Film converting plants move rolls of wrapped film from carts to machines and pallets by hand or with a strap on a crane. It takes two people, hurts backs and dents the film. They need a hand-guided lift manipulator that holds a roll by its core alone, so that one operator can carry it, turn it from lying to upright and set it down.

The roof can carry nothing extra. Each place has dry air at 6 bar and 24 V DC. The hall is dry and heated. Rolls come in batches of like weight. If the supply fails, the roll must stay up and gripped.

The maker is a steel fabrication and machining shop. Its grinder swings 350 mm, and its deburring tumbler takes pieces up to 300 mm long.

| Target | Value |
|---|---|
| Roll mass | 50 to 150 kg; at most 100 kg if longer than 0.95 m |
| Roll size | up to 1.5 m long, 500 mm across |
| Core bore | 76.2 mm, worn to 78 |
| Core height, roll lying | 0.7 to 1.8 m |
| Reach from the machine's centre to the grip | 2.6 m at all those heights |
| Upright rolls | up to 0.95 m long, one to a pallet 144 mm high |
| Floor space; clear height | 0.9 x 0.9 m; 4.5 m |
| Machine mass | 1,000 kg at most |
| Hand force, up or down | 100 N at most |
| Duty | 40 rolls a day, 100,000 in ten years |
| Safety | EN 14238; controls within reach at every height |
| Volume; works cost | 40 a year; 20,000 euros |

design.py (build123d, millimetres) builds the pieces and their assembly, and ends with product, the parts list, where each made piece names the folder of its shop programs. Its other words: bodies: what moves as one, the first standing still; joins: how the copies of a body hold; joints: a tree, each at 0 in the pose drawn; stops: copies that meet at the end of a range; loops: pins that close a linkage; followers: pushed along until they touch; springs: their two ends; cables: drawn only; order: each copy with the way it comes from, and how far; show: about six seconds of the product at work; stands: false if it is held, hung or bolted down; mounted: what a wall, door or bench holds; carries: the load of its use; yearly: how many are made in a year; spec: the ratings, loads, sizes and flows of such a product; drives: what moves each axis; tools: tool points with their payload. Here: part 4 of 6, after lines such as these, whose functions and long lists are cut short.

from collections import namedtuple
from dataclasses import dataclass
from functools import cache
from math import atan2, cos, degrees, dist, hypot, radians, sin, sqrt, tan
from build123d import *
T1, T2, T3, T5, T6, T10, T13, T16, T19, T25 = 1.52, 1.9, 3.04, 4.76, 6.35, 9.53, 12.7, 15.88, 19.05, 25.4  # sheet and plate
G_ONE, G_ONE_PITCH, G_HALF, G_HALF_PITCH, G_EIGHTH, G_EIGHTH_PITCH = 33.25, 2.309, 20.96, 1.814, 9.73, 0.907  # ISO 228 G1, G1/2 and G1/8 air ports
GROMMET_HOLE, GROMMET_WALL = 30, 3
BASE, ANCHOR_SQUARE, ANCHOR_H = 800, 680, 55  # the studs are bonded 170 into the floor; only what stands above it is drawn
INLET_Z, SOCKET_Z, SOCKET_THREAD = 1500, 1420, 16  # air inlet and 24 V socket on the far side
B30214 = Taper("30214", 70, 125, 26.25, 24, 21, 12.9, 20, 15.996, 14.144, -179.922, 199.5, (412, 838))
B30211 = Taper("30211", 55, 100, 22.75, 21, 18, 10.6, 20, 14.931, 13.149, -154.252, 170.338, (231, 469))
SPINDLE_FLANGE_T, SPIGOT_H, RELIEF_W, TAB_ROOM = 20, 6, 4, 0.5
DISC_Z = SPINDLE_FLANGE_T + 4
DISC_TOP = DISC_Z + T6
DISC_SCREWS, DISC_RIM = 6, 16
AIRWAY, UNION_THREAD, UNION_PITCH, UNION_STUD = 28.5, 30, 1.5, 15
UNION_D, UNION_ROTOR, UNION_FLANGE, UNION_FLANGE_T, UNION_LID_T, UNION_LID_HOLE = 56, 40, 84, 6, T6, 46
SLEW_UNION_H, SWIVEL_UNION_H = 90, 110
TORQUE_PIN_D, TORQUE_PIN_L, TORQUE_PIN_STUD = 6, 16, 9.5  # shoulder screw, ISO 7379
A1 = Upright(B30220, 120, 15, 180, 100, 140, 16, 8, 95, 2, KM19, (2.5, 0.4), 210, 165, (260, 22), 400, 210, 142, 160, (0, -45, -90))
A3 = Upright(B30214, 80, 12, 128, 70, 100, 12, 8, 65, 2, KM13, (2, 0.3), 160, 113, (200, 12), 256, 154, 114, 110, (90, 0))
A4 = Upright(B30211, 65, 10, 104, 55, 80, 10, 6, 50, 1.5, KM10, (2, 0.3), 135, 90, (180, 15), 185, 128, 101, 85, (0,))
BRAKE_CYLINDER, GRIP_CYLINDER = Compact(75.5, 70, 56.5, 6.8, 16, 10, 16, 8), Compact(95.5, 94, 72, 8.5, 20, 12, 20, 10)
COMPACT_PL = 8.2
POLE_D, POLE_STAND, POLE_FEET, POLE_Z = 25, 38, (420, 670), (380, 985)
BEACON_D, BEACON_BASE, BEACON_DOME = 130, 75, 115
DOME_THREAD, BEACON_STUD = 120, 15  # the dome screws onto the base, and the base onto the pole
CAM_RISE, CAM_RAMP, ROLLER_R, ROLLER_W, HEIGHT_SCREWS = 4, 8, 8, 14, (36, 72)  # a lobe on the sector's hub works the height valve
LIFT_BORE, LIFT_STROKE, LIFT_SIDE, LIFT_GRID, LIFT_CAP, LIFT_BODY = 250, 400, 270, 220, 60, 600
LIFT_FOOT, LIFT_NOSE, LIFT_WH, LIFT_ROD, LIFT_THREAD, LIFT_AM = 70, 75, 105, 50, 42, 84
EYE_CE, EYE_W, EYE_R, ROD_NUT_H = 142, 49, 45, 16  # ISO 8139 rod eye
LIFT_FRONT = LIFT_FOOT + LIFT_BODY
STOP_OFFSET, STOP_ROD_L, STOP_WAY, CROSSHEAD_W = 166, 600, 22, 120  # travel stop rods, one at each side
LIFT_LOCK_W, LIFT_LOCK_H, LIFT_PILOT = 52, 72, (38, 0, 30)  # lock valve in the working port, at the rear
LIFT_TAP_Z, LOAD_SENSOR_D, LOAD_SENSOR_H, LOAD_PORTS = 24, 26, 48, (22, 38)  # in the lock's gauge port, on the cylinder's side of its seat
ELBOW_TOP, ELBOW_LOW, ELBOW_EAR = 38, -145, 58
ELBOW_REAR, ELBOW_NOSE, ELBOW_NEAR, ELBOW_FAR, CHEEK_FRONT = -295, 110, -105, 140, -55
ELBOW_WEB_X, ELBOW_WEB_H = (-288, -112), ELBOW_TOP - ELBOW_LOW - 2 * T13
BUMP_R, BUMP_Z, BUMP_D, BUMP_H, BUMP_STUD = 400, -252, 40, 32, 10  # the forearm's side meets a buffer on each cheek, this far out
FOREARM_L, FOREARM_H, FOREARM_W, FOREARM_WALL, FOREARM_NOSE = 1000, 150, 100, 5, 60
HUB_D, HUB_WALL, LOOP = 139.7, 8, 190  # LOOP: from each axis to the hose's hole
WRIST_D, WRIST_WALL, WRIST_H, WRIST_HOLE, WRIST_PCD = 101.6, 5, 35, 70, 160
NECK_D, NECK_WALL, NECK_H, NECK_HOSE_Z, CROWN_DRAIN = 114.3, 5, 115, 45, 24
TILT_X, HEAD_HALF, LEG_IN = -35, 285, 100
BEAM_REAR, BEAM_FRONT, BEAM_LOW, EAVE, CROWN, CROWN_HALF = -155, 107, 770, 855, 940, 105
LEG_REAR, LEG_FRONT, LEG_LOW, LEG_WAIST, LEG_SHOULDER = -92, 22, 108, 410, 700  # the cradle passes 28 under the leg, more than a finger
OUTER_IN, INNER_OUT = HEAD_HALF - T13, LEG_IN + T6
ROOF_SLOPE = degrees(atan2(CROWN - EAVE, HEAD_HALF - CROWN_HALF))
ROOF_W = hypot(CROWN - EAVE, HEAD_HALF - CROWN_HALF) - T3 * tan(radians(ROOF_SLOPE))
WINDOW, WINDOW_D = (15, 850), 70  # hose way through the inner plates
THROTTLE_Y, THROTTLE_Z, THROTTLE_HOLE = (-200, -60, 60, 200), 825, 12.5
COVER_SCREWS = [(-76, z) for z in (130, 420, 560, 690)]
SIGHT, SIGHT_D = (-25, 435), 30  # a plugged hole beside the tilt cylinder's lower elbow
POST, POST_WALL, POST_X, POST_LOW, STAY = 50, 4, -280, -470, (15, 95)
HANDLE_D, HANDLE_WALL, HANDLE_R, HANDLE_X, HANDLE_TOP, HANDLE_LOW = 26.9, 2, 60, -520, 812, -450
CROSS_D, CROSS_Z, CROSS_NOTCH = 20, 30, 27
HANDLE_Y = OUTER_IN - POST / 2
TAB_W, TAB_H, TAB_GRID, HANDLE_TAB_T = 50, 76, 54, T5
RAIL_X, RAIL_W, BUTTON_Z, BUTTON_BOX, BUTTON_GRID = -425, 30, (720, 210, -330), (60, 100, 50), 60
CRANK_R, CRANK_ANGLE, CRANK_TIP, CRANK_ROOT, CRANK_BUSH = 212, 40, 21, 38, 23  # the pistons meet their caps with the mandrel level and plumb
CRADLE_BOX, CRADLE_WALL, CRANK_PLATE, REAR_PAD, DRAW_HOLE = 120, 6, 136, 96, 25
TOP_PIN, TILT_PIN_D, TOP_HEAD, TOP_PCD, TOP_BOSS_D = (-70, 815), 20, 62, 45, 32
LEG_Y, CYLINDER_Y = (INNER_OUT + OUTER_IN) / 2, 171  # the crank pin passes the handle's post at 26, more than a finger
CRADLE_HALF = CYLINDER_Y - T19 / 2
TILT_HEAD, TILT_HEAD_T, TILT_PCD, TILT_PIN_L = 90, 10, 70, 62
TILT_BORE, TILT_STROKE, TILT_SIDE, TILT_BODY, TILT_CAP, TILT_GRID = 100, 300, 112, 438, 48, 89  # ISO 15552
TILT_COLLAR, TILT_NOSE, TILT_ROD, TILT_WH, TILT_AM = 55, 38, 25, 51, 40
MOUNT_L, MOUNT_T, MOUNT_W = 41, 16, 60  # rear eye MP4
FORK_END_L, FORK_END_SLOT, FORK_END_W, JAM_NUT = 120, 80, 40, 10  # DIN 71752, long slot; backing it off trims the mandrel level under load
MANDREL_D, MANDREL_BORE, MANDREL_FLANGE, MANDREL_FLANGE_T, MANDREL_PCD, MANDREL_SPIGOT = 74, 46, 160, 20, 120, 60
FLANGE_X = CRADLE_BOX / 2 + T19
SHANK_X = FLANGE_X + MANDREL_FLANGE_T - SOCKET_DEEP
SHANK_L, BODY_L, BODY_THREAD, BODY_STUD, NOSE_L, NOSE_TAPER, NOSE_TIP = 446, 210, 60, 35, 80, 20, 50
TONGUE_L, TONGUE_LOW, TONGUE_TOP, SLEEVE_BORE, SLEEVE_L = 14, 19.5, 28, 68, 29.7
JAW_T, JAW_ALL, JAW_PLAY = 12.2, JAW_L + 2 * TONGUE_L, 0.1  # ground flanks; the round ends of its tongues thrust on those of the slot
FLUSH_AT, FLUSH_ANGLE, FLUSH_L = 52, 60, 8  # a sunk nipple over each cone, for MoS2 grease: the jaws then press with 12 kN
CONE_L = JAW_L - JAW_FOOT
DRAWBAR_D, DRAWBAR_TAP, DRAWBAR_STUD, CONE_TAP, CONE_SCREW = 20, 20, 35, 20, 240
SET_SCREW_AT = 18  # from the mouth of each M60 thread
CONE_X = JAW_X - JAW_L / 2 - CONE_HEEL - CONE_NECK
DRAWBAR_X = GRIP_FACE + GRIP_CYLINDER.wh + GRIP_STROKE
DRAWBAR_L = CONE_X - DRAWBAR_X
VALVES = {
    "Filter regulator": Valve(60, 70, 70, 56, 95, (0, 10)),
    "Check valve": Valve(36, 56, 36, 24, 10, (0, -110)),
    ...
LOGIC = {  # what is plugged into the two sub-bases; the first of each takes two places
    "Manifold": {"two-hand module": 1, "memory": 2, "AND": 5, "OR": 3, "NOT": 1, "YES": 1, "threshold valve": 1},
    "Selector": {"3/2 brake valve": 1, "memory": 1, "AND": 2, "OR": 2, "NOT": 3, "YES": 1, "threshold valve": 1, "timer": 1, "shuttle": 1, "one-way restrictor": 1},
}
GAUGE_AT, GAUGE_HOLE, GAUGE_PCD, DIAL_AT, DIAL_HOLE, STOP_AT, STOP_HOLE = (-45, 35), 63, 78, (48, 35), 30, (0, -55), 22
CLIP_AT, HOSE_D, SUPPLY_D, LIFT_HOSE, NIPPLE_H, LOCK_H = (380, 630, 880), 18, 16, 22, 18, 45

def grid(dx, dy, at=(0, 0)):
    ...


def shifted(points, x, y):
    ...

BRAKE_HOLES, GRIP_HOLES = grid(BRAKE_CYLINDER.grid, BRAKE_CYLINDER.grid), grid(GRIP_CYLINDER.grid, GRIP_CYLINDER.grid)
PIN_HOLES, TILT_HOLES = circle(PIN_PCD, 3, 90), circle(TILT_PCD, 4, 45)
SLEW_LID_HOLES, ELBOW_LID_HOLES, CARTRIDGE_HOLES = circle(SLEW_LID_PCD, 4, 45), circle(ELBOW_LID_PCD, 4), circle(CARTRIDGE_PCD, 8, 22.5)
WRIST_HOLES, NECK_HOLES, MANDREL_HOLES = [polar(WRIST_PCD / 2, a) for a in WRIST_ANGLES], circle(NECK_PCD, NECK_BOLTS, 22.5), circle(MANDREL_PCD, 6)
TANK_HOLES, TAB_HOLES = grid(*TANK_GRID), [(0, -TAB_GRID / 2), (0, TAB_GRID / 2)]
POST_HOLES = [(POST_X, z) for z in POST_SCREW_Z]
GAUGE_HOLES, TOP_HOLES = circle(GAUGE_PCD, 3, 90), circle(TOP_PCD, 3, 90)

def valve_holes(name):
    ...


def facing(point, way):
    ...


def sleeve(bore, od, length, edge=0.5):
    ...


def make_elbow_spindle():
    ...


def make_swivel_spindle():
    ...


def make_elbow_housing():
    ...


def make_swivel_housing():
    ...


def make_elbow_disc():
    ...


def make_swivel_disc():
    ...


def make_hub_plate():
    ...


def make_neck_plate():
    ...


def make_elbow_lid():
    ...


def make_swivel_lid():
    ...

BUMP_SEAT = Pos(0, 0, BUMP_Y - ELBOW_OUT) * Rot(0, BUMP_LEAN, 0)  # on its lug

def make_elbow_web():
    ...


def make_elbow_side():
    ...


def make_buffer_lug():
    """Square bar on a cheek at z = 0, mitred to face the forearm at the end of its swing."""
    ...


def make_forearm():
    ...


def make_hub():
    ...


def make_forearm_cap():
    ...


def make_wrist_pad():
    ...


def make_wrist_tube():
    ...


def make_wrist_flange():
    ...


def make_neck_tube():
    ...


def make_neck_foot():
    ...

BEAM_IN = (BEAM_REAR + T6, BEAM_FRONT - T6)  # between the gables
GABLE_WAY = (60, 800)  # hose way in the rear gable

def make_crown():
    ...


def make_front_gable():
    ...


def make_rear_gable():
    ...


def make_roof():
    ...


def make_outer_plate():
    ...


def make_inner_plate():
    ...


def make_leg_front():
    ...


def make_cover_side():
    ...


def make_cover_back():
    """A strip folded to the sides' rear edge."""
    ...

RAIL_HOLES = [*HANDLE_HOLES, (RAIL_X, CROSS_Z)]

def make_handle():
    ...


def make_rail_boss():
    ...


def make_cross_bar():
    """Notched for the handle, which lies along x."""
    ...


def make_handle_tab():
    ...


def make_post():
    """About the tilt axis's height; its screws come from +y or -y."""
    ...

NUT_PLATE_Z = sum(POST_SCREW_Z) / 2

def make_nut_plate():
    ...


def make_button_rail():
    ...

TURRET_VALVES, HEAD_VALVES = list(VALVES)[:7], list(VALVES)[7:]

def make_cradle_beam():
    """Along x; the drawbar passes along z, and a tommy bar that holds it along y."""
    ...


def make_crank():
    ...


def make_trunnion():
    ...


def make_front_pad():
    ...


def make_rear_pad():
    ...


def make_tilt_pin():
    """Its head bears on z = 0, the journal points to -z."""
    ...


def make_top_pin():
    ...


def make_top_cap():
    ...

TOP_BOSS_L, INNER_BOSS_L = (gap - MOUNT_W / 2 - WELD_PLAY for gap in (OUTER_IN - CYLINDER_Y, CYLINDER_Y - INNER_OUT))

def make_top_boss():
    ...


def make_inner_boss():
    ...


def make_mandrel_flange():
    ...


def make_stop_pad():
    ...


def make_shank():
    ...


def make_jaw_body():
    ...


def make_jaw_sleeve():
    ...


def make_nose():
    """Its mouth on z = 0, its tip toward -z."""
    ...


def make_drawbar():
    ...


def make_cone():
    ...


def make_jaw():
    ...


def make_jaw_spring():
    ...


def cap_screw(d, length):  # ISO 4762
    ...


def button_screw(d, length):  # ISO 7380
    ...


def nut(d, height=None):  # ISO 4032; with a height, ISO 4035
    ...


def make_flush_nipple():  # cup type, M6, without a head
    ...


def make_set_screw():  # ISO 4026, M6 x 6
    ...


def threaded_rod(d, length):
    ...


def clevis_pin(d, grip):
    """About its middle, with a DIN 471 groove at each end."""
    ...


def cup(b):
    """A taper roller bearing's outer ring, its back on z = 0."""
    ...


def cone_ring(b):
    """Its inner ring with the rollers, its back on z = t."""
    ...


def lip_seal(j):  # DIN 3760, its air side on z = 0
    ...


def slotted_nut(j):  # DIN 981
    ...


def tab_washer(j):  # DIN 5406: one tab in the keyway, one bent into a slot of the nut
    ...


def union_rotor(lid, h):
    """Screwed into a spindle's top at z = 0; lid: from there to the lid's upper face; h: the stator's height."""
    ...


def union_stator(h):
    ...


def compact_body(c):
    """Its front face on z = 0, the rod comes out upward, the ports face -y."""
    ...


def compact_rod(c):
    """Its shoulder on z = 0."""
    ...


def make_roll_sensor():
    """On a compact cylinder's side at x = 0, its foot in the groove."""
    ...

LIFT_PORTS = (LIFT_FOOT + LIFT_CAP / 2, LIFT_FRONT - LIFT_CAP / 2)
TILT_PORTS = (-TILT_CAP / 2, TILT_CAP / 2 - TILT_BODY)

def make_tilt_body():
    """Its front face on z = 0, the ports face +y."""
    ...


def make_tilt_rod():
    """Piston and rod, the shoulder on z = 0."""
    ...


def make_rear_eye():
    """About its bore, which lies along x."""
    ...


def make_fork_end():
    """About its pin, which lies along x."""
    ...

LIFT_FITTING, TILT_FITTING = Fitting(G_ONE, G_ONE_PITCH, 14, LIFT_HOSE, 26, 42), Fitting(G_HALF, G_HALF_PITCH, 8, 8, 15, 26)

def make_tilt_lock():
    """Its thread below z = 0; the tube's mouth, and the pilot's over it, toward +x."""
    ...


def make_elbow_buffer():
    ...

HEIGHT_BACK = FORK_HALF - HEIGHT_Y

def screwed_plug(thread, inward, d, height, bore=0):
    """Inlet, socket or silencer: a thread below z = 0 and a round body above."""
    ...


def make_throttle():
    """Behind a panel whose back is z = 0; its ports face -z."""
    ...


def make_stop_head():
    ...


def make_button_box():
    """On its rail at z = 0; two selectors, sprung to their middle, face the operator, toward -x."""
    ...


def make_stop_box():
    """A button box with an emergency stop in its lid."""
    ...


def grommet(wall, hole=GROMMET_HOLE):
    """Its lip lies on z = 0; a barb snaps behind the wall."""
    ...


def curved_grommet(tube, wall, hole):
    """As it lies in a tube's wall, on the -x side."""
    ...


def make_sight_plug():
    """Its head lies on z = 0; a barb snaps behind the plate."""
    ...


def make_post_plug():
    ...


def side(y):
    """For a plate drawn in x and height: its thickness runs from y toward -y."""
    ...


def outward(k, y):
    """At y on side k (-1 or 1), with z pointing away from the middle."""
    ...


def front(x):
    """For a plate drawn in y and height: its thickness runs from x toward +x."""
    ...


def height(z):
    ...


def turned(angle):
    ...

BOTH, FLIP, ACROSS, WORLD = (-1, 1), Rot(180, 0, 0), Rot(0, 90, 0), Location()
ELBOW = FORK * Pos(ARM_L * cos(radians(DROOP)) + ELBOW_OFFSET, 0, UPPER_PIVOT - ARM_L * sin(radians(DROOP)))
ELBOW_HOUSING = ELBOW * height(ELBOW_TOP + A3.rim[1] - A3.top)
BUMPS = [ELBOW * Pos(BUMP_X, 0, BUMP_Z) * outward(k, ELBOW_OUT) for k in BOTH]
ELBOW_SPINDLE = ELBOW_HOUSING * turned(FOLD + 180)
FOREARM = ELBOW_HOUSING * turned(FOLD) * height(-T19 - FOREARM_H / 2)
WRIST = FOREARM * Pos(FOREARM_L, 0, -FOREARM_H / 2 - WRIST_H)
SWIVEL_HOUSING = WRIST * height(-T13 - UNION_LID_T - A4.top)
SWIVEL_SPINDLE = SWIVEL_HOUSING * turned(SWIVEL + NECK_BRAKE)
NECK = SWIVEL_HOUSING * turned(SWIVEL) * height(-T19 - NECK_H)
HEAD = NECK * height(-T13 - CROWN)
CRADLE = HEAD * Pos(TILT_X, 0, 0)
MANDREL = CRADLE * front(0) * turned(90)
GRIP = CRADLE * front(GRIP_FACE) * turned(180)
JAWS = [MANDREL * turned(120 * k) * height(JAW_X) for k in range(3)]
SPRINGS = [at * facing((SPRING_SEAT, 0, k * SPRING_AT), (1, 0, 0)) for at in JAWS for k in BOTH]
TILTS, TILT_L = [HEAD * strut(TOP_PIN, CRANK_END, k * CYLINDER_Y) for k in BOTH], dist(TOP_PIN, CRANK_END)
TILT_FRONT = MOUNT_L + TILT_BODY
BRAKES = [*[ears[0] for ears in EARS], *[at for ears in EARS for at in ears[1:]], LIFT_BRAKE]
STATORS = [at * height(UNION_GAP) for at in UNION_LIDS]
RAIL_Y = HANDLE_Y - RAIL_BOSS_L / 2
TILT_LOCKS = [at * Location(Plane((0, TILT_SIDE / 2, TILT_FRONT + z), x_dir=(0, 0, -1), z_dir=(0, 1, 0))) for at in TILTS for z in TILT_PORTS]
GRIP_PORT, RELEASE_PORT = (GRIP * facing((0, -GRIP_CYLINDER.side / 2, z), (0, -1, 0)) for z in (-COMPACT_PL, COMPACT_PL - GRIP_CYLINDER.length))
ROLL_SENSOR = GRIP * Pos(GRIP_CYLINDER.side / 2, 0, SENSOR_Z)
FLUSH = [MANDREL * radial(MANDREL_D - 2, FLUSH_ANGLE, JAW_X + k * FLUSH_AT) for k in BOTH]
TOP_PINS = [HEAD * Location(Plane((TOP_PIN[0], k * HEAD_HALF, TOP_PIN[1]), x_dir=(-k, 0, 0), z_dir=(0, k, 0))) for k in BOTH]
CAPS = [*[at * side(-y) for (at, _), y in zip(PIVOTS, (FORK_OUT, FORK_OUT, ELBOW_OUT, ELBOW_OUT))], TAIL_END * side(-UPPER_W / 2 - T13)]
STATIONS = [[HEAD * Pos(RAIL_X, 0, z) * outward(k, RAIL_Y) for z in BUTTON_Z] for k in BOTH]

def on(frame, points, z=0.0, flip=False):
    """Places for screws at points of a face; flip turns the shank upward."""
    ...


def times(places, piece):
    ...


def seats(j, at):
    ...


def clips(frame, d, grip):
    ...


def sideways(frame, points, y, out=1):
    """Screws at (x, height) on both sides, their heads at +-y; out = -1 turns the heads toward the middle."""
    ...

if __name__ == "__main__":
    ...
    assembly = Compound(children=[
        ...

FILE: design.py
        *times([ELBOW * front(x) * Pos(0, (ELBOW_TOP + ELBOW_LOW) / 2) for x in ELBOW_WEB_X], make_elbow_web()),  # Elbow web
        ELBOW * side(ELBOW_FAR - T6) * Pos((ELBOW_NOSE + CHEEK_FRONT) / 2, (ELBOW_TOP + ELBOW_LOW) / 2) * make_elbow_side(),  # Elbow side-1
        ELBOW_HOUSING * height(DISC_TOP) * make_elbow_housing(),  # Elbow housing-1
        *times(on(ELBOW_HOUSING, CARTRIDGE_HOLES, A3.top), cap_screw(10, 25)),  # Cartridge screw
        *times(seats(A3, ELBOW_HOUSING), cup(B30214)),  # Elbow bearing cup
        ELBOW_HOUSING * height(DISC_TOP) * lip_seal(A3),  # Elbow seal-1
        ELBOW_HOUSING * height(DISC_Z) * make_elbow_disc(),  # Elbow disc-1
        *times(BUMPS, make_buffer_lug()),  # Buffer lug
        *times([at * BUMP_SEAT for at in BUMPS], make_elbow_buffer()),  # Elbow buffer
        ELBOW_HOUSING * height(A3.top) * make_elbow_lid(),  # Elbow lid-1
        ELBOW_HOUSING * height(A3.top + T5) * grommet(T5),  # Lid grommet-1
        ELBOW_SPINDLE * make_elbow_spindle(),  # Elbow spindle-1
        *times(on(ELBOW_SPINDLE, A3.bolts, -T19, True), cap_screw(12, 35)),  # Elbow spindle screw
        *times(seats(A3, ELBOW_SPINDLE), cone_ring(B30214)),  # Elbow bearing cone
        ELBOW_SPINDLE * height(A3.tab_z) * tab_washer(A3),  # Elbow tab washer-1
        ELBOW_SPINDLE * height(A3.nut_z) * slotted_nut(A3),  # Elbow nut-1

        FOREARM * make_forearm(),  # Forearm-1
        FOREARM * height(-FOREARM_H / 2) * make_hub(),  # Hub-1
        ELBOW_SPINDLE * height(-T19) * make_hub_plate(),  # Hub plate-1
        FOREARM * front(FOREARM_L + FOREARM_NOSE) * make_forearm_cap(),  # Forearm cap-1
        *times([FOREARM * facing((x, 0, k * FOREARM_H / 2), (0, 0, k)) for x, k in ((LOOP, -1), (FOREARM_L - LOOP, 1), (FOREARM_L, 1))], grommet(FOREARM_WALL)),  # Forearm grommet
        WRIST * make_wrist_tube(),  # Wrist tube-1
        WRIST * height(WRIST_H - T10) * make_wrist_pad(),  # Wrist pad-1
        WRIST * height(-T13) * make_wrist_flange(),  # Wrist flange-1
        *times(on(WRIST, WRIST_HOLES), cap_screw(10, 30)),  # Wrist screw
        SWIVEL_HOUSING * height(A4.top) * make_swivel_lid(),  # Swivel lid-1
        SWIVEL_HOUSING * height(DISC_TOP) * make_swivel_housing(),  # Swivel housing-1
        *times(seats(A4, SWIVEL_HOUSING), cup(B30211)),  # Swivel bearing cup
        SWIVEL_HOUSING * height(DISC_TOP) * lip_seal(A4),  # Swivel seal-1
        SWIVEL_HOUSING * height(DISC_Z) * make_swivel_disc(),  # Swivel disc-1
        STATORS[1] * union_stator(SWIVEL_UNION_H),  # Swivel union stator-1
        SWIVEL_SPINDLE * height(A4.tip) * union_rotor(A4.top - A4.tip + UNION_LID_T, SWIVEL_UNION_H),  # Swivel union rotor-1
        SWIVEL_SPINDLE * make_swivel_spindle(),  # Swivel spindle-1
        *times(on(SWIVEL_SPINDLE, A4.bolts, -T19, True), cap_screw(10, 35)),  # Swivel spindle screw
        *times(seats(A4, SWIVEL_SPINDLE), cone_ring(B30211)),  # Swivel bearing cone
        SWIVEL_SPINDLE * height(A4.tab_z) * tab_washer(A4),  # Swivel tab washer-1
        SWIVEL_SPINDLE * height(A4.nut_z) * slotted_nut(A4),  # Swivel nut-1
        SWIVEL_SPINDLE * height(-T19) * make_neck_plate(),  # Neck plate-1
        NECK * make_neck_tube(),  # Neck tube-1
        NECK * height(NECK_HOSE_Z) * curved_grommet(NECK_D, NECK_WALL, GROMMET_HOLE),  # Neck grommet-1
        NECK * height(-T13) * make_neck_foot(),  # Neck foot-1
        *times(on(HEAD, NECK_HOLES, CROWN - T13, True), cap_screw(12, 25)),  # Neck screw

        HEAD * height(CROWN - T13) * make_crown(),  # Crown-1
        HEAD * front(BEAM_IN[1]) * make_front_gable(),  # Front gable-1
        HEAD * front(BEAM_REAR) * make_rear_gable(),  # Rear gable-1
        *times([HEAD * Pos(sum(BEAM_IN) / 2, 0, EAVE) * turned(a) * Pos(0, HEAD_HALF, 0) * Rot(-ROOF_SLOPE, 0, 0) * Pos(0, -ROOF_W / 2, -T3) for a in (180, 0)], make_roof()),  # Roof
        *times([HEAD * side(y) for y in (-OUTER_IN, HEAD_HALF)], make_outer_plate()),  # Outer plate
        *times(sideways(HEAD, [SIGHT], HEAD_HALF), make_sight_plug()),  # Sight plug
        *times([HEAD * side(y) for y in (-LEG_IN, INNER_OUT)], make_inner_plate()),  # Inner plate
        *times(sideways(HEAD, [WINDOW], LEG_IN, -1), grommet(T6, WINDOW_D)),  # Window grommet
        HEAD * facing((BEAM_REAR, *GABLE_WAY), (-1, 0, 0)) * grommet(T6),  # Gable grommet-1
        *times([HEAD * front(LEG_FRONT - T3) * Pos(k * LEG_Y, (BEAM_LOW + LEG_LOW) / 2) for k in BOTH], make_leg_front()),  # Leg front
        *times([HEAD * front(BEAM_IN[1]) * Pos(y, THROTTLE_Z) for y in THROTTLE_Y], make_throttle()),  # Throttle
        *times([HEAD * front(BEAM_FRONT) * Pos(y, THROTTLE_Z) for y in THROTTLE_Y], nut(12, 6)),  # Throttle nut
        *times([HEAD * side(y) for y in (-HEAD_HALF, T2 - LEG_IN, HEAD_HALF + T2, LEG_IN)], make_cover_side()),  # Cover side
        *times([HEAD * side(y) for y in (-LEG_IN, HEAD_HALF)], make_cover_back()),  # Cover back
        *times(sideways(HEAD, COVER_SCREWS, HEAD_HALF + T2) + sideways(HEAD, COVER_SCREWS, LEG_IN - T2, -1), button_screw(6, 8)),  # Cover screw
        *times([HEAD * Pos(POST_X, k * HANDLE_Y, 0) for k in BOTH], make_post()),  # Post
        *times([HEAD * Pos(POST_X, k * HANDLE_Y, POST_LOW) for k in BOTH], make_post_plug()),  # Post plug
        *times(sideways(HEAD, POST_HOLES, HEAD_HALF + T2), button_screw(8, 30)),  # Post screw
        *times([HEAD * Pos(POST_X, 0, NUT_PLATE_Z) * outward(k, OUTER_IN - POST_WALL - T10) for k in BOTH], make_nut_plate()),  # Nut plate
        *times([HEAD * side(k * HANDLE_Y) for k in BOTH], make_handle()),  # Handle
        *times([HEAD * Location(Plane((POST_X - POST / 2, k * HANDLE_Y, CROSS_Z), x_dir=(0, 0, 1), z_dir=(-1, 0, 0))) for k in BOTH], make_cross_bar()),  # Cross bar
        *times([HEAD * front(BEAM_REAR - HANDLE_TAB_T) * Pos(k * HANDLE_Y, HANDLE_TOP) for k in BOTH], make_handle_tab()),  # Handle tab
        *times([p for k in BOTH for p in on(HEAD * front(BEAM_REAR - HANDLE_TAB_T) * Pos(k * HANDLE_Y, HANDLE_TOP), TAB_HOLES, 0, True)], cap_screw(6, 12)),  # Tab screw
        *times([HEAD * Pos(RAIL_X, 0, 0) * side(y) for y in (T6 - RAIL_Y, RAIL_Y)], make_button_rail()),  # Button rail
        *times(sideways(HEAD, RAIL_HOLES, RAIL_Y), make_rail_boss()),  # Rail boss
        *times(sideways(HEAD, RAIL_HOLES, RAIL_Y - T6, -1), button_screw(6, 16)),  # Rail screw
        *times([boxes[0] for boxes in STATIONS], make_button_box()),  # Button box
        *times([at for boxes in STATIONS for at in boxes[1:]], make_stop_box()),  # Stop box
        *times([at * height(BUTTON_BOX[2]) for boxes in STATIONS for at in boxes[1:]], make_stop_head()),  # Stop mushroom
        *times(sideways(HEAD, [(RAIL_X, z + k * BUTTON_GRID / 2) for z in BUTTON_Z for k in BOTH], RAIL_Y - T6, -1), button_screw(5, 16)),  # Button screw

        *times([CRADLE * outward(k, HEAD_HALF) for k in BOTH], make_tilt_pin()),  # Tilt pin
        *times([p for k in BOTH for p in on(CRADLE * outward(k, HEAD_HALF), TILT_HOLES, TILT_HEAD_T)], cap_screw(8, 20)),  # Tilt pin screw
        *times(TOP_PINS, make_top_pin()),  # Top pin
        *times(TOP_PINS, make_top_cap()),  # Top cap
        *times([at * height(T6) for at in TOP_PINS], button_screw(8, 20)),  # Top cap screw
        *times([p for at in TOP_PINS for p in on(at, TOP_HOLES, T6)], button_screw(6, 16)),  # Top pin screw
        *times(sideways(HEAD, [TOP_PIN], OUTER_IN - TOP_BOSS_L), make_top_boss()),  # Top boss
        *times(sideways(HEAD, [TOP_PIN], INNER_OUT), make_inner_boss()),  # Inner boss
        *times(TILTS, make_rear_eye()),  # Rear eye
        *times([p for at in TILTS for p in on(at, grid(TILT_GRID, TILT_GRID), MOUNT_L - MOUNT_T, True)], cap_screw(10, 30)),  # Eye screw
        *times([at * height(TILT_FRONT) for at in TILTS], make_tilt_body()),  # Tilt cylinder
        *times(TILT_LOCKS, make_tilt_lock()),  # Tilt lock
        *times([at * height(TILT_L - FORK_END_L - JAM_NUT) for at in TILTS], make_tilt_rod()),  # Tilt rod
        *times([at * height(TILT_L - FORK_END_L - JAM_NUT) for at in TILTS], nut(20, JAM_NUT)),  # Jam nut
        *times([at * height(TILT_L) for at in TILTS], make_fork_end()),  # Fork end
        *times([at * height(TILT_L) * ACROSS for at in TILTS], clevis_pin(TILT_PIN_D, FORK_END_W)),  # Crank pin
        *[c for at in TILTS for c in clips(at * height(TILT_L) * ACROSS, TILT_PIN_D, FORK_END_W)],  # Crank circlip

        CRADLE * front(0) * make_cradle_beam(),  # Cradle beam-1
        *times([CRADLE * side(y) for y in (-CRADLE_HALF, CRADLE_HALF + T19)], make_crank()),  # Crank
        *times([at * height(TILT_L) * ACROSS * height(-7.5) for at in TILTS], sleeve(TILT_PIN_D, CRANK_BUSH, 15, 0.3)),  # Crank bush
        *times([CRADLE * outward(k, CRADLE_HALF + T19) for k in BOTH], make_trunnion()),  # Trunnion
        MANDREL * height(CRADLE_BOX / 2) * make_front_pad(),  # Front pad-1
        GRIP * make_rear_pad(),  # Rear pad-1
        GRIP * compact_body(GRIP_CYLINDER),  # Grip cylinder-1
        ROLL_SENSOR * make_roll_sensor(),  # Roll sensor-1
        *times(on(GRIP, GRIP_HOLES, -GRIP_CYLINDER.length, True), cap_screw(8, 110)),  # Grip screw
        GRIP_PORT * screwed_plug(G_EIGHTH, 6, 16, LOCK_H, 6),  # Grip lock-1
        MANDREL * height(FLANGE_X) * make_mandrel_flange(),  # Mandrel flange-1
        *times(on(MANDREL, MANDREL_HOLES, FLANGE_X + MANDREL_FLANGE_T), cap_screw(12, 35)),  # Mandrel screw
        MANDREL * height(FLANGE_X + MANDREL_FLANGE_T) * make_stop_pad(),  # Stop pad-1
        MANDREL * height(SHANK_X) * make_shank(),  # Shank-1
        MANDREL * height(SHANK_X + SHANK_L) * make_jaw_body(),  # Jaw body-1
        *times(FLUSH, make_flush_nipple()),  # Flush nipple
        *times([MANDREL * height(SHANK_X + SHANK_L + z) for z in (0, BODY_L - SLEEVE_L)], make_jaw_sleeve()),  # Jaw sleeve
        MANDREL * height(SHANK_X + SHANK_L + BODY_L) * FLIP * make_nose(),  # Nose-1
        *times([MANDREL * facing((BODY_THREAD / 2 + 6, 0, SHANK_X + SHANK_L + z), (1, 0, 0)) for z in (-SET_SCREW_AT, BODY_L + SET_SCREW_AT)], make_set_screw()),  # Set screw
        MANDREL * height(DRAWBAR_X) * compact_rod(GRIP_CYLINDER),  # Grip rod-1
        MANDREL * height(DRAWBAR_X + DRAWBAR_STUD / 2) * threaded_rod(12, DRAWBAR_STUD),  # Drawbar stud-1
        MANDREL * height(DRAWBAR_X) * make_drawbar(),  # Drawbar-1
        *times([MANDREL * height(z) for z in (CONE_X, CONE_X + CONE_L)], make_cone()),  # Cone
        MANDREL * height(CONE_X + 2 * CONE_L) * cap_screw(10, CONE_SCREW),  # Cone screw-1
        *times([at * Location(Plane((0, -JAW_T / 2, 0), x_dir=(0, 0, 1), z_dir=(0, 1, 0))) for at in JAWS], make_jaw()),  # Jaw
        *times(SPRINGS, make_jaw_spring()),  # Jaw spring
    ])


# ================================================================ the product
def n(name, first=1, last=None):
    """Names of the copies of a piece, from first to last."""
    return [f"{name}-{k}" for k in range(first, (last or first) + 1)]


def ones(*names):
    return [f"{name}-1" for name in names]


def point(frame, x=0.0, y=0.0, z=0.0):
    return [round(v, 4) for v in (frame * Pos(x, y, z)).position]


def way(frame, direction):
    return [round(v, 7) for v in (frame * Pos(*direction)).position - frame.position]


X, Y, Z, NX, NY, NZ = (1, 0, 0), (0, 1, 0), (0, 0, 1), (-1, 0, 0), (0, -1, 0), (0, 0, -1)
ORANGE, WHITE, GREY, BLACK, STEEL, ZINC = "#d2491a paint", "#eeeef0 paint", "#9a9e9a paint", "blackened steel", "ground steel", "zinc steel"
S355, S235, DC01, CRMO, C45, CASE = "structural steel S355", "mild steel S235", "steel DC01", "alloy steel 42CrMo4", "steel C45", "case-hardening steel 16MnCr5"


def made(material, finish, *names, **more):
    return {name: {"folder": name.lower().replace(" ", "_"), "material": material, "finish": finish, **more} for name in names}


def standard(size, *names):
    return {name: {"bought": size} for name in names}


def unit(sold_as, material, finish, grams, *threads, **more):
    return {"bought": sold_as, "material": material, "finish": finish, "grams": grams, **({"threads": list(threads)} if threads else {}), **more}


def thread(male, d, pitch, start, end):
    return {"male": male, "d": d, "pitch": pitch, "from": list(start), "to": list(end)}


def axial(male, d, pitch, z0, z1, at=(0, 0)):
    return thread(male, d, pitch, (*at, z0), (*at, z1))


def compact_ports(c):
    return [thread(False, G_EIGHTH, G_EIGHTH_PITCH, (0, -c.side / 2, z), (0, 7.5 - c.side / 2, z)) for z in (-COMPACT_PL, COMPACT_PL - c.length)]


def upright_units(name, j):
    b = j.bearing
    sold_as = f"taper roller bearing {b.name}, {b.bore} x {b.od} x {b.t}"
    return {
        f"{name} bearing cup": unit(sold_as, "bearing steel 100Cr6", STEEL, b.grams[0]),
        f"{name} bearing cone": unit(sold_as, "bearing steel 100Cr6", STEEL, b.grams[1]),
        f"{name} seal": unit(f"rotary shaft seal {j.collar} x {b.od} x {j.seal_w}, type A, nbr", "rubber NBR", "black rubber", 1.2 * b.od),
        f"{name} nut": unit(f"slotted lock nut DIN 981 KM{j.nut.size}, M{j.thread} x {j.pitch}", "steel", BLACK, round(j.nut.d ** 2 * j.nut.h / 400), axial(False, j.thread, j.pitch, 0, j.nut.h)),
        f"{name} tab washer": unit(f"tab washer DIN 5406 MB{j.nut.size}", "steel", BLACK, round(j.nut.d ** 2 / 240)),
    }


def valve_unit(name, sold_as, grams):
    v = VALVES[name]
    return {name: unit(sold_as, "aluminium", "aluminium", grams, *[axial(False, 5, 0.8, 0, 10, p) for p in shifted(valve_holes(name), -v.at[0], -v.at[1])])}


def logic(name):
    return "pneumatic logic sub-base with multi-tube ports and plug-in elements: " + ", ".join(f"{count} {kind}" for kind, count in LOGIC[name].items())


LIFT_CYLINDER = "ISO 15552 tie-rod air cylinder 250 x 400, low friction, ports G1, with rear clevis, pin and circlips, 28270 N pull at 6 bar"
TILT_CYLINDER = "ISO 15552 profile air cylinder, bore 100, stroke 300, 4712 N push at 6 bar"
GRIP_UNIT = "ISO 21287 short-stroke air cylinder, bore 80, stroke 40, tapped rod M12, 2827 N pull at 6 bar, with a normally passing pneumatic piston sensor"
BRAKE_UNIT = "spring-applied compact air cylinder 63 x 5, 1350 N, released at 5 bar, inside thread M10"
SLEW_UNION = "rotary union on its own bearings, air passages of 12 and 4, with slip ring 2 x 2 A, M30 x 1.5, with 1.5 m of tubes and lead on its rotor"
SWIVEL_UNION = "rotary union on its own bearings, air passages of 8 and 5 x 3, M30 x 1.5, with 1 m of tubes on its rotor"
PIVOT_BEARING = "sealed spherical roller bearing BS2-2208-2RS, 40 x 80 x 28"
CLEVIS = "long rod clevis 20 x 80, M20 x 1.5, DIN 71752, with pin and circlips"
STOP_VALVE = "emergency stop 3/2 air valve, latching mushroom head 40, for a 22 mm hole"
STOP_BOX = "pendant box with two spring-centred air selectors and an emergency stop 3/2 air valve, latching mushroom head 40"
HEIGHT_VALVE = "roller plunger 3/2 air valve, spring return, 5 mm travel, for 4 mm tube"
BOX_THREADS = [axial(False, 5, 0.8, 0, 12, (0, k * BUTTON_GRID / 2)) for k in BOTH]

PIECES = {
    **made(S355, WHITE, "Base plate", "Column", "Gusset", "Column flange", "Hand frame"),
    **made(DC01, WHITE, "Hand cover"),
    **made(S355, ORANGE, "Slew ear", "Buffer lug", "Wrist pad", "Inner boss", "Nut plate"),
    **made(S355, ORANGE, "Pedestal foot", "Pedestal tube", "Pedestal top", "Slew housing", "Fork base", "Near upright", "Far upright", "Fork web", "Cylinder lug", "Lug boss",
           "Tank bracket", "Upper arm", "Lower arm", "Rear boss", "Front boss", "Tail cheek", "Brake sector", "Elbow cheek", "Elbow top", "Elbow bottom", "Elbow web", "Elbow side",
           "Elbow housing", "Forearm", "Hub", "Hub plate", "Forearm cap", "Wrist tube", "Wrist flange", "Swivel housing", "Neck plate", "Neck tube", "Neck foot", "Crown",
           "Front gable", "Rear gable", "Outer plate", "Inner plate", "Top boss", "Cradle beam", "Crank", "Trunnion", "Front pad", "Rear pad"),
    **made(S235, ORANGE, "Slew lid", "Swivel lid", "Roof", "Leg front", "Post", "Handle", "Cross bar", "Handle tab", "Rail boss", "Pin cap", "Top cap"),
    **made(S355, ORANGE, "Pin washer"),
    **made(DC01, ORANGE, "Cover side", "Cover back"),
    **made(DC01, GREY, "Valve box", "Valve box door", "Control box", "Control box door"),
    **made(S235, "black paint", "Elbow lid"),
    **made(S355, "black paint", "Button rail"),
    **made(S355, BLACK, "Slew disc", "Elbow disc", "Swivel disc", "Crosshead", "Stop guide", "Stop collar", "Rear distance tube", "Front distance tube", "Centring ring"),
    **made(CRMO, BLACK, "Slew spindle", "Elbow spindle", "Swivel spindle"),
    **made(CRMO, BLACK, "Fork pin", "Elbow pin", "Tail pin", "Top pin"),
    **made(CRMO, ORANGE, "Tilt pin"),
    **made(C45, BLACK, "Plunger", "Lift plunger", "Guide sleeve", "Lift sleeve", "Fork sleeve", "Elbow sleeve", "Tail spacer"),
    **made(C45, BLACK, "Drawbar", threads=[axial(False, 12, 1.75, 0, DRAWBAR_TAP), axial(False, 10, 1.5, DRAWBAR_L, DRAWBAR_L - CONE_TAP)]),
    **made("aluminium 6061-T6", "anodised aluminium", "Caliper"),
    **made("phosphor bronze", "bronze", "Bush"),
    **made("rubber NBR", "black rubber", "Stop pad"),
    **made(S355, "chrome", "Mandrel flange", "Jaw sleeve"),
    **made(S355, "chrome", "Shank", threads=[axial(False, BODY_THREAD, 2, SHANK_L, SHANK_L - BODY_STUD - 3)]),
    **made(CRMO, "chrome", "Jaw body", threads=[axial(True, BODY_THREAD, 2, -BODY_STUD, -RELIEF_W), axial(True, BODY_THREAD, 2, BODY_L + RELIEF_W, BODY_L + BODY_STUD)]),
    **made(C45, "chrome", "Nose", threads=[axial(False, BODY_THREAD, 2, 0, -BODY_STUD - 3)]),
    **made("spring steel", "spring steel", "Jaw spring"),
    **made(CASE, STEEL, "Cone", "Jaw"),
    **made("phosphor bronze", "bronze", "Foot bush"),

    **standard(f"ROD M20x{ANCHOR_H}", "Anchor stud"), **standard("ISO7089 M20", "Anchor washer"), **standard("ISO4032 M20", "Anchor nut"),
    **standard("ISO2338 10x30", "Dowel"), **standard("ISO4017 M16x35", "Flange bolt"), **standard("ISO4017 M20x40", "Guide bolt"), **standard("ISO4017 M12x25", "Pin bolt"),
    **standard("ISO4017 M16x70", "Lug bolt"), **standard("ISO4762 M12x45", "Slew flange screw"), **standard("ISO7380 M5x30", "Height screw"),
    **standard("ISO4762 M16x40", "Slew spindle screw"), **standard("ISO4762 M12x35", "Elbow spindle screw", "Mandrel screw"), **standard("ISO4762 M12x25", "Neck screw"),
    **standard("ISO4762 M10x35", "Swivel spindle screw"), **standard("ISO4762 M10x30", "Wrist screw", "Eye screw"), **standard("ISO4762 M10x25", "Cartridge screw"),
    **standard("ISO4762 M8x20", "Tank screw", "Pin screw", "Tilt pin screw"), **standard("ISO4762 M6x12", "Tab screw"),
    **standard("ISO4762 M6x100", "Brake screw"), **standard("ISO4762 M8x110", "Grip screw"), **standard("ISO4762 M6x16", "Lid screw", "Pole screw"),
    **standard("ISO4762 M6x110", "Lift brake screw"), **standard("ISO10642 M6x16", "Disc screw"), **standard("TAPPING 4.2x9.5", "Door screw", "Neck clip screw", "Corner screw"),
    **standard("ISO7380 M8x30", "Post screw"), **standard("ISO7380 M8x20", "Top cap screw"), **standard("ISO7380 M8x12", "Valve box screw"), **standard("ISO7380 M6x8", "Cover screw", "Control box screw"),
    **standard("ISO7380 M6x16", "Top pin screw", "Rail screw"), **standard("ISO7380 M5x8", "Clip screw"), **standard("ISO7380 M5x16", "Button screw"), **standard("ISO7380 M5x10", "Valve screw"),
    **standard(f"ROD M16x{STOP_ROD_L}", "Stop rod"), **standard(f"ROD M12x{DRAWBAR_STUD}", "Drawbar stud"), **standard(f"ISO4762 M10x{CONE_SCREW}", "Cone screw"),
    **standard("ISO4032 M16", "Stop nut", "Lug nut"), **standard("ISO4026 M6x6", "Set screw"), **standard("ISO7380 M6x12", "Hand cover screw"),
    **standard("ISO4035 M20x1.5", "Jam nut"), **standard("ISO4035 M12x1", "Throttle nut"),

    **upright_units("Slew", A1), **upright_units("Elbow", A3), **upright_units("Swivel", A4),
    "Pivot outer ring": unit(PIVOT_BEARING, "bearing steel 100Cr6", STEEL, 230),
    "Pivot inner ring": unit(PIVOT_BEARING, "bearing steel 100Cr6", STEEL, 340),
    "Crank bush": unit("wrapped composite bush 20 x 23 x 15", "steel-backed bronze and PTFE", "bronze", 11),
    "Foot pin": unit(LIFT_CYLINDER, "hardened steel", ZINC, 2100),
    "Foot circlip": unit(LIFT_CYLINDER, "spring steel", "blackened spring steel", 6, flexible=True),
    "Crank pin": unit(CLEVIS, "hardened steel", ZINC, 120),
    "Crank circlip": unit(CLEVIS, "spring steel", "blackened spring steel", 1.3, flexible=True),
    "Slew union rotor": unit(SLEW_UNION, "stainless steel", "stainless steel", 600, axial(True, UNION_THREAD, UNION_PITCH, 0, -UNION_STUD)),
    "Slew union stator": unit(SLEW_UNION, "aluminium", "anodised aluminium", 380),
    "Swivel union rotor": unit(SWIVEL_UNION, "stainless steel", "stainless steel", 640, axial(True, UNION_THREAD, UNION_PITCH, 0, -UNION_STUD)),
    "Swivel union stator": unit(SWIVEL_UNION, "aluminium", "anodised aluminium", 450),
    "Torque pin": unit("shoulder screw 6 x 16, M5, ISO 7379, 12.9", "alloy steel", BLACK, 7.3, axial(True, 5, 0.8, -2.4, -TORQUE_PIN_STUD)),
    "Dust ring": unit("self-adhesive ring 60 x 46 x 7, soft EPDM foam", "foam", "black rubber", 1),
    "Brake cylinder": unit(BRAKE_UNIT, "aluminium", "aluminium", 900, *compact_ports(BRAKE_CYLINDER)),
    "Brake rod": unit(BRAKE_UNIT, "stainless steel", "stainless steel", 95, axial(False, 10, 1.5, 0, -16)),
    "Brake pad": unit("round brake pad 29 x 6, moulded friction lining, friction 0.4 on steel", "friction lining", "#3a2c24 plastic", 8),
    "Grip cylinder": unit(GRIP_UNIT, "aluminium", "aluminium", 1480, *compact_ports(GRIP_CYLINDER)),
    "Grip rod": unit(GRIP_UNIT, "stainless steel", "stainless steel", 205, axial(False, 12, 1.75, 0, -GRIP_CYLINDER.deep)),
    "Roll sensor": unit(GRIP_UNIT, "polyamide", "black plastic", 15),
    "Lift cylinder caps": unit(LIFT_CYLINDER, "aluminium", "black paint", 28000, *[axial(False, 20, 2.5, LIFT_FRONT, LIFT_FRONT - 28, p) for p in grid(LIFT_GRID, LIFT_GRID)],
                               *[thread(False, G_ONE, G_ONE_PITCH, (0, LIFT_SIDE / 2, z), (0, LIFT_SIDE / 2 - 18, z)) for z in LIFT_PORTS]),
    "Lift cylinder barrel": unit(LIFT_CYLINDER, "aluminium", "anodised aluminium", 6200),
    "Lift cylinder rod": unit(LIFT_CYLINDER, "chromed steel C45", "chrome", 16000, axial(True, LIFT_THREAD, 2, 0, LIFT_AM)),
    "Rod nut": unit("piston rod nut M42 x 2", "steel", ZINC, 280, axial(False, LIFT_THREAD, 2, 0, ROD_NUT_H)),
    "Rod eye": unit("rod end ISO 8139, M42 x 2, bore 40", "steel", ZINC, 2700, axial(False, LIFT_THREAD, 2, -EYE_CE, 60 - EYE_CE)),
    "Tilt cylinder": unit(TILT_CYLINDER, "aluminium", "anodised aluminium", 4610, *[axial(False, 10, 1.5, -TILT_BODY, 16 - TILT_BODY, p) for p in grid(TILT_GRID, TILT_GRID)],
                          *[thread(False, G_HALF, G_HALF_PITCH, (0, TILT_SIDE / 2, z), (0, TILT_SIDE / 2 - 10, z)) for z in TILT_PORTS]),
    "Tilt rod": unit(TILT_CYLINDER, "chromed steel C45", "chrome", 2140, axial(True, 20, 1.5, 0, TILT_AM)),
    "Rear eye": unit("rear eye ISO 15552 MP4 for bore 100, bushed", "aluminium", "aluminium", 720),

    "Fork end": unit(CLEVIS, "steel", ZINC, 750, axial(False, 20, 1.5, -FORK_END_L, -FORK_END_SLOT)),
    "Lift elbow": unit("hose elbow G1 with clamp ferrule for a 16 x 22 hose", "brass", "nickel", 230, axial(True, G_ONE, G_ONE_PITCH, 0, -LIFT_FITTING.stud)),
    "Lift lock": unit("screw-in lock valve G1, shut by a spring and opened by pilot air, with hose rupture valve, flow limiter and a G1/8 gauge port", "aluminium", "anodised aluminium", 520,
                      axial(True, G_ONE, G_ONE_PITCH, 0, -LIFT_FITTING.stud), axial(False, G_ONE, G_ONE_PITCH, LIFT_LOCK_H, LIFT_LOCK_H - 18),
                      thread(False, G_EIGHTH, G_EIGHTH_PITCH, (0, LIFT_LOCK_W / 2, LIFT_TAP_Z), (0, LIFT_LOCK_W / 2 - 7.5, LIFT_TAP_Z))),
    "Load sensor": unit("screw-in 3/2 pressure sequence valve G1/8, passing below its setting of 2 to 6 bar, sealable, for 4 mm tube", "aluminium", "anodised aluminium", 80, axial(True, G_EIGHTH, G_EIGHTH_PITCH, 0, -6)),
    "Lift buffer": unit("hollow spring 50 x 22 x 40, polyurethane 80 Shore A", "polyurethane rubber", "black rubber", 78),
    "Elbow buffer": unit("stop buffer 40 x 32, polyurethane 80 Shore A, stud M8 x 10", "polyurethane rubber", "black rubber", 65, axial(True, 8, 1.25, 0, -BUMP_STUD)),
    "Height valve": unit(HEIGHT_VALVE, "aluminium", "anodised aluminium", 150, *[thread(False, 5, 0.8, (0, HEIGHT_BACK, z), (0, HEIGHT_BACK - 14, z)) for z in HEIGHT_SCREWS]),
    "Height roller": unit(HEIGHT_VALVE, "hardened steel", STEEL, 40),
    "Grease nipple": unit("grease nipple M6, DIN 71412 A, straight", "steel", ZINC, 3.1, axial(True, 6, 1, 0, -5.5)),
    "Flush nipple": unit("flush grease nipple M6 x 8, cup type", "steel", ZINC, 1.5, axial(True, 6, 1, 0, -FLUSH_L)),
    "Tilt lock": unit("screw-in pilot-operated check valve G1/2 with flow limiter, for 8 mm tube and a 4 mm pilot", "brass", "nickel", 130, axial(True, G_HALF, G_HALF_PITCH, 0, -TILT_FITTING.stud)),
    "Grip lock": unit("screw-in pilot-operated check valve G1/8 for 6 mm tube", "brass", "nickel", 45, axial(True, G_EIGHTH, G_EIGHTH_PITCH, 0, -6)),
    "Air nipple": unit("straight push-in nipple G1/8 for 6 mm tube", "brass", "nickel", 12, axial(True, G_EIGHTH, G_EIGHTH_PITCH, 0, -6)),
    "Air tee": unit("push-in branch tee G1/8 for 6 mm tube", "brass", "nickel", 24, axial(True, G_EIGHTH, G_EIGHTH_PITCH, 0, -6)),
    "Air inlet": unit("lockable hand slide valve G1/2, venting, with a push-in end for 16 mm tube", "aluminium", "anodised aluminium", 190, axial(True, G_HALF, G_HALF_PITCH, 0, -14)),
    "Silencer": unit("exhaust throttle with silencer G1", "sintered bronze", "bronze", 160, axial(True, G_ONE, G_ONE_PITCH, 0, -14)),
    "Supply socket": unit("M12 panel connector, 4 poles, 24 V 4 A, M16 x 1.5", "brass", "nickel", 20, axial(True, SOCKET_THREAD, 1.5, 0, -12)),
    "Reservoir": unit("air reservoir 10 litres, 11 bar, with foot and drain", "steel", "#26282a paint", 5600, *[thread(False, 8, 1.25, (x, 0, z), (x, 12, z)) for x, z in TANK_HOLES]),
    **valve_unit("Filter regulator", "pressure regulator G1/2 with a 40 micron strainer, for dry air, 0.5 to 7 bar", 650),
    **valve_unit("Check valve", "non-return valve G1/2", 160),
    **valve_unit("Relay", "pilot-operated precision air relay G1/2, relieving, with blocking valve and a G1/4 port behind it", 900),
    **valve_unit("Pressure switch", "pressure switch 1 to 10 bar, 24 V 2 A", 150),
    **valve_unit("Selector", logic("Selector"), 1100),
    **valve_unit("Bleed valve", "2/2 air valve G1/4, shut by a spring, air piloted, with a silenced 2.6 mm exhaust nozzle", 150),
    **valve_unit("Empty regulator", "precision air regulator G1/4, 0.1 to 8 bar", 330),
    **valve_unit("Tilt valve", "5/3 air valve G1/4, exhaust centre, air piloted", 260),
    **valve_unit("Manifold", logic("Manifold"), 1500),
    **valve_unit("Grip valve", "5/2 air valve G1/8, detented, air piloted both ways", 300),
    "Load regulator": unit("precision air regulator, 0.1 to 8 bar, with a sealable upper stop, panel mounting M30 x 1.5", "aluminium", "black plastic", 330, axial(True, DIAL_HOLE, 1.5, 0, 10)),
    "Panel nut": unit("panel nut M30 x 1.5", "aluminium", "aluminium", 8, axial(False, DIAL_HOLE, 1.5, 0, 6)),
    "Stop button": unit(STOP_VALVE, "polyamide", "black plastic", 60, axial(True, STOP_HOLE, 1, 0, 10)),
    "Stop button head": unit(STOP_VALVE, "polyamide", "#c0281e plastic", 25, axial(False, STOP_HOLE, 1, 0, 10 - T1)),
    "Gauge": unit("panel pressure gauge 63, 0 to 10 bar, with front flange", "stainless steel", "stainless steel", 140),
    "Throttle": unit("one-way flow control with a 4 mm branch at its inlet, panel mounting M12 x 1", "aluminium", "black plastic", 90, axial(True, 12, 1, 0, 15)),
    "Button box": unit("pendant box with two spring-centred air selectors", "polyamide", "black plastic", 300, *BOX_THREADS),
    "Stop box": unit(STOP_BOX, "polyamide", "black plastic", 360, *BOX_THREADS, axial(True, STOP_HOLE, 1, BUTTON_BOX[2], BUTTON_BOX[2] + 10 - T1)),
    "Stop mushroom": unit(STOP_BOX, "polyamide", "#c0281e plastic", 25, axial(False, STOP_HOLE, 1, 0, 10 - T1)),
    "Beacon pole": unit("wall-mounted beacon pole 25 x 620, M25 x 1.5", "aluminium", "aluminium", 450, axial(True, POLE_D, 1.5, POLE_Z[1], POLE_Z[1] + BEACON_STUD, (0, -POLE_STAND))),
    "Beacon base": unit("LED beacon 24 V 3 W, for a pole M25 x 1.5", "polycarbonate", "black plastic", 260, axial(False, POLE_D, 1.5, 0, BEACON_STUD), axial(True, DOME_THREAD, 2, BEACON_BASE, BEACON_BASE + BEACON_STUD)),
    "Beacon dome": unit("amber screw-on lens 130, M120 x 2", "polycarbonate", "#d9772e plastic", 150, axial(False, DOME_THREAD, 2, 0, BEACON_STUD + 3)),
    "Box grommet": unit("rubber grommet 30 x 24 x 1.5", "rubber", "black rubber", 3),
    "Corner cap": unit("moulded rubber corner cap 42 x 42 x 42, 12 thick, with a sunk hole for a 4 mm screw", "rubber", "black rubber", 48),
    **dict.fromkeys(("Lid grommet", "Forearm grommet", "Neck grommet"), unit("rubber grommet 30 x 24 x 5", "rubber", "black rubber", 4)),
    "Gable grommet": unit("rubber grommet 30 x 24 x 6", "rubber", "black rubber", 4),
    "Window grommet": unit("rubber grommet 70 x 64 x 6", "rubber", "black rubber", 12),
    "Fork grommet": unit("rubber grommet 60 x 54 x 19", "rubber", "black rubber", 18),
    "Pedestal grommet": unit("rubber grommet 16 x 10 x 12.5", "rubber", "black rubber", 2),
    "Hose clip": unit("cushioned loop clamp for an 18 mm hose, one M5 screw", "steel", ZINC, 15),
    "Neck clip": unit("cushioned loop clamp for a 16 mm hose, one 4 mm screw", "steel", ZINC, 13),
    "Post plug": unit("ribbed plug for tube 50 x 50 x 4", "polyethylene", "black plastic", 14),
    "Sight plug": unit("rubber blanking plug 30 x 13", "rubber", "black rubber", 8),
}

# ---------------------------------------------------------------- weldments, each in the order of its set-up
STAND = [*ones("Base plate", "Column"), *n("Gusset", 1, 4), *ones("Column flange", "Hand frame")]
PEDESTAL_PARTS = ones("Pedestal foot", "Pedestal tube", "Pedestal top")
SLEW_PARTS = ones("Slew housing", "Slew ear")
LUG_PARTS = ["Lug boss-1", *n("Cylinder lug", 1, 2)]
FORK_PARTS = ones("Fork base", "Near upright", "Far upright", "Fork web", "Tank bracket")
UPPER_PARTS = [*ones("Upper arm", "Rear boss", "Front boss"), *n("Tail cheek", 1, 2)]
LOWER_PARTS = ["Lower arm-1", "Rear boss-2", "Front boss-2", "Brake sector-1"]
ELBOW_PARTS = [*ones("Elbow bottom", "Elbow top", "Elbow side"), *n("Elbow web", 1, 2), *n("Elbow cheek", 1, 2), *n("Buffer lug", 1, 2)]
FOREARM_PARTS = ones("Forearm", "Hub", "Hub plate", "Forearm cap", "Wrist pad", "Wrist tube", "Wrist flange")
CRADLE_PARTS = [*ones("Cradle beam", "Front pad", "Rear pad"), *n("Crank", 1, 2), *n("Trunnion", 1, 2)]


def brake_fitting(k):
    return f"Air nipple-{k}" if k <= 3 else f"Air tee-{k - 3}"


def moving_pad(k):
    return f"Brake pad-{k + len(BRAKES)}"


def brake_plunger(k):
    return f"Plunger-{k}" if k < len(BRAKES) else "Lift plunger-1"


def brake_sleeves(k):
    return n("Guide sleeve", 4 * k - 3, 4 * k) if k < len(BRAKES) else n("Lift sleeve", 1, 4)


def brake_screws(k):
    return n("Brake screw", 4 * k - 3, 4 * k) if k < len(BRAKES) else n("Lift brake screw", 1, 4)


def caliper_parts(k):
    return [f"Caliper-{k}", f"Brake pad-{k}", f"Brake cylinder-{k}", brake_fitting(k), *brake_screws(k), *brake_sleeves(k)]


def pin_cap(k):
    return [f"Pin cap-{k}", f"Pin bolt-{k}", *n("Pin screw", 3 * k - 2, 3 * k)]


def pin_stack(k):
    """What is clamped on the k-th pivot pin, with the pin."""
    place, plates, c = ("Rear", "Fork", k) if k < 3 else ("Front", "Elbow", k - 2)
    return [f"{plates} pin-{c}", f"{place} distance tube-{c}", *n(f"{plates} sleeve", 2 * c - 1, 2 * c), *n("Centring ring", 2 * k - 1, 2 * k), *n("Pivot inner ring", 2 * k - 1, 2 * k),
            *pin_cap(k), f"Pin washer-{k}", f"Pin bolt-{k + len(CAPS)}"]


def spindle_side(name, j):
    return [*ones(f"{name} spindle", f"{name} tab washer", f"{name} nut"), *n(f"{name} bearing cone", 1, 2), *n(f"{name} spindle screw", 1, j.screws)]


def housing_side(name, k):
    return [*ones(f"{name} seal", f"{name} disc", f"{name} lid"), f"Grease nipple-{k}", *n(f"{name} bearing cup", 1, 2), *n("Disc screw", DISC_SCREWS * (k - 1) + 1, DISC_SCREWS * k)]


SLEW_BRAKE, ELBOW_BRAKE = ("column", "Pedestal top", "Slew disc"), ("forearm", "Hub plate", "Elbow disc")
AXES = {  # in the order of BRAKES: the body and the plate that carry each caliper, and what it grips
    "slew": SLEW_BRAKE, "elbow": ELBOW_BRAKE, "swivel": ("head", "Neck plate", "Swivel disc"),
    "second slew": SLEW_BRAKE, "third slew": SLEW_BRAKE, "second elbow": ELBOW_BRAKE, "lift": ("turret", "Far upright", "Brake sector"),
}
BODIES = {
    "column": [*STAND, *PEDESTAL_PARTS],
    "turret": [*SLEW_PARTS, *LUG_PARTS, *FORK_PARTS, *n("Slew flange screw", 1, 8), *n("Dowel", 3, 4), *n("Lug bolt", 1, 4), *n("Lug nut", 1, 4), "Grease nipple-4",
               "Height valve-1", *n("Height screw", 1, 2), "Hose clip-4", "Clip screw-4",
               *housing_side("Slew", 1), *n("Lid screw", 1, 4), *ones("Slew union stator", "Torque pin", "Dust ring"), *n("Foot bush", 1, 2), *n("Tank screw", 1, 4),
               *ones("Reservoir", "Beacon pole", "Beacon base", "Beacon dome", "Valve box", "Valve box door", *TURRET_VALVES), *n("Pole screw", 1, 4), *n("Valve box screw", 1, 4),
               *n("Door screw", 1, 4), *n("Corner cap", 1, 4), *n("Corner screw", 1, 4), *n("Box grommet", 1, 6), *n("Fork grommet", 1, 2), *n("Valve screw", 1, 14), *pin_stack(1), *pin_stack(2)],
    "height roller": ["Height roller-1"],
    "upper arm": [*UPPER_PARTS, *n("Pivot outer ring", 1, 2), *n("Pivot outer ring", 5, 6), *n("Hose clip", 1, 3), *n("Clip screw", 1, 3), "Tail pin-1", *pin_cap(5), *n("Tail spacer", 1, 2)],
    "lower arm": [*LOWER_PARTS, *n("Pivot outer ring", 3, 4), *n("Pivot outer ring", 7, 8)],
    "lift barrel": [*ones("Lift cylinder caps", "Lift cylinder barrel", "Silencer", "Lift lock", "Lift elbow", "Load sensor"), *n("Stop guide", 1, 2), *n("Lift buffer", 1, 4), *n("Guide bolt", 1, 4)],
    "foot pin": ["Foot pin-1", *n("Foot circlip", 1, 2)],
    "lift rod": [*ones("Lift cylinder rod", "Crosshead", "Rod nut", "Rod eye"), *n("Stop rod", 1, 2), *n("Stop collar", 1, 4), *n("Stop nut", 1, 8)],
    "elbow head": [*ELBOW_PARTS, *housing_side("Elbow", 2), *ones("Elbow housing", "Lid grommet"), *n("Elbow buffer", 1, 2), *n("Cartridge screw", 1, 8), *n("Lid screw", 5, 8),
                   *pin_stack(3), *pin_stack(4)],
    "forearm": [*FOREARM_PARTS, *spindle_side("Elbow", A3), *housing_side("Swivel", 3), *ones("Swivel housing", "Swivel union stator"), "Torque pin-2", "Dust ring-2",
                *n("Wrist screw", 1, 6), *n("Forearm grommet", 1, 3)],
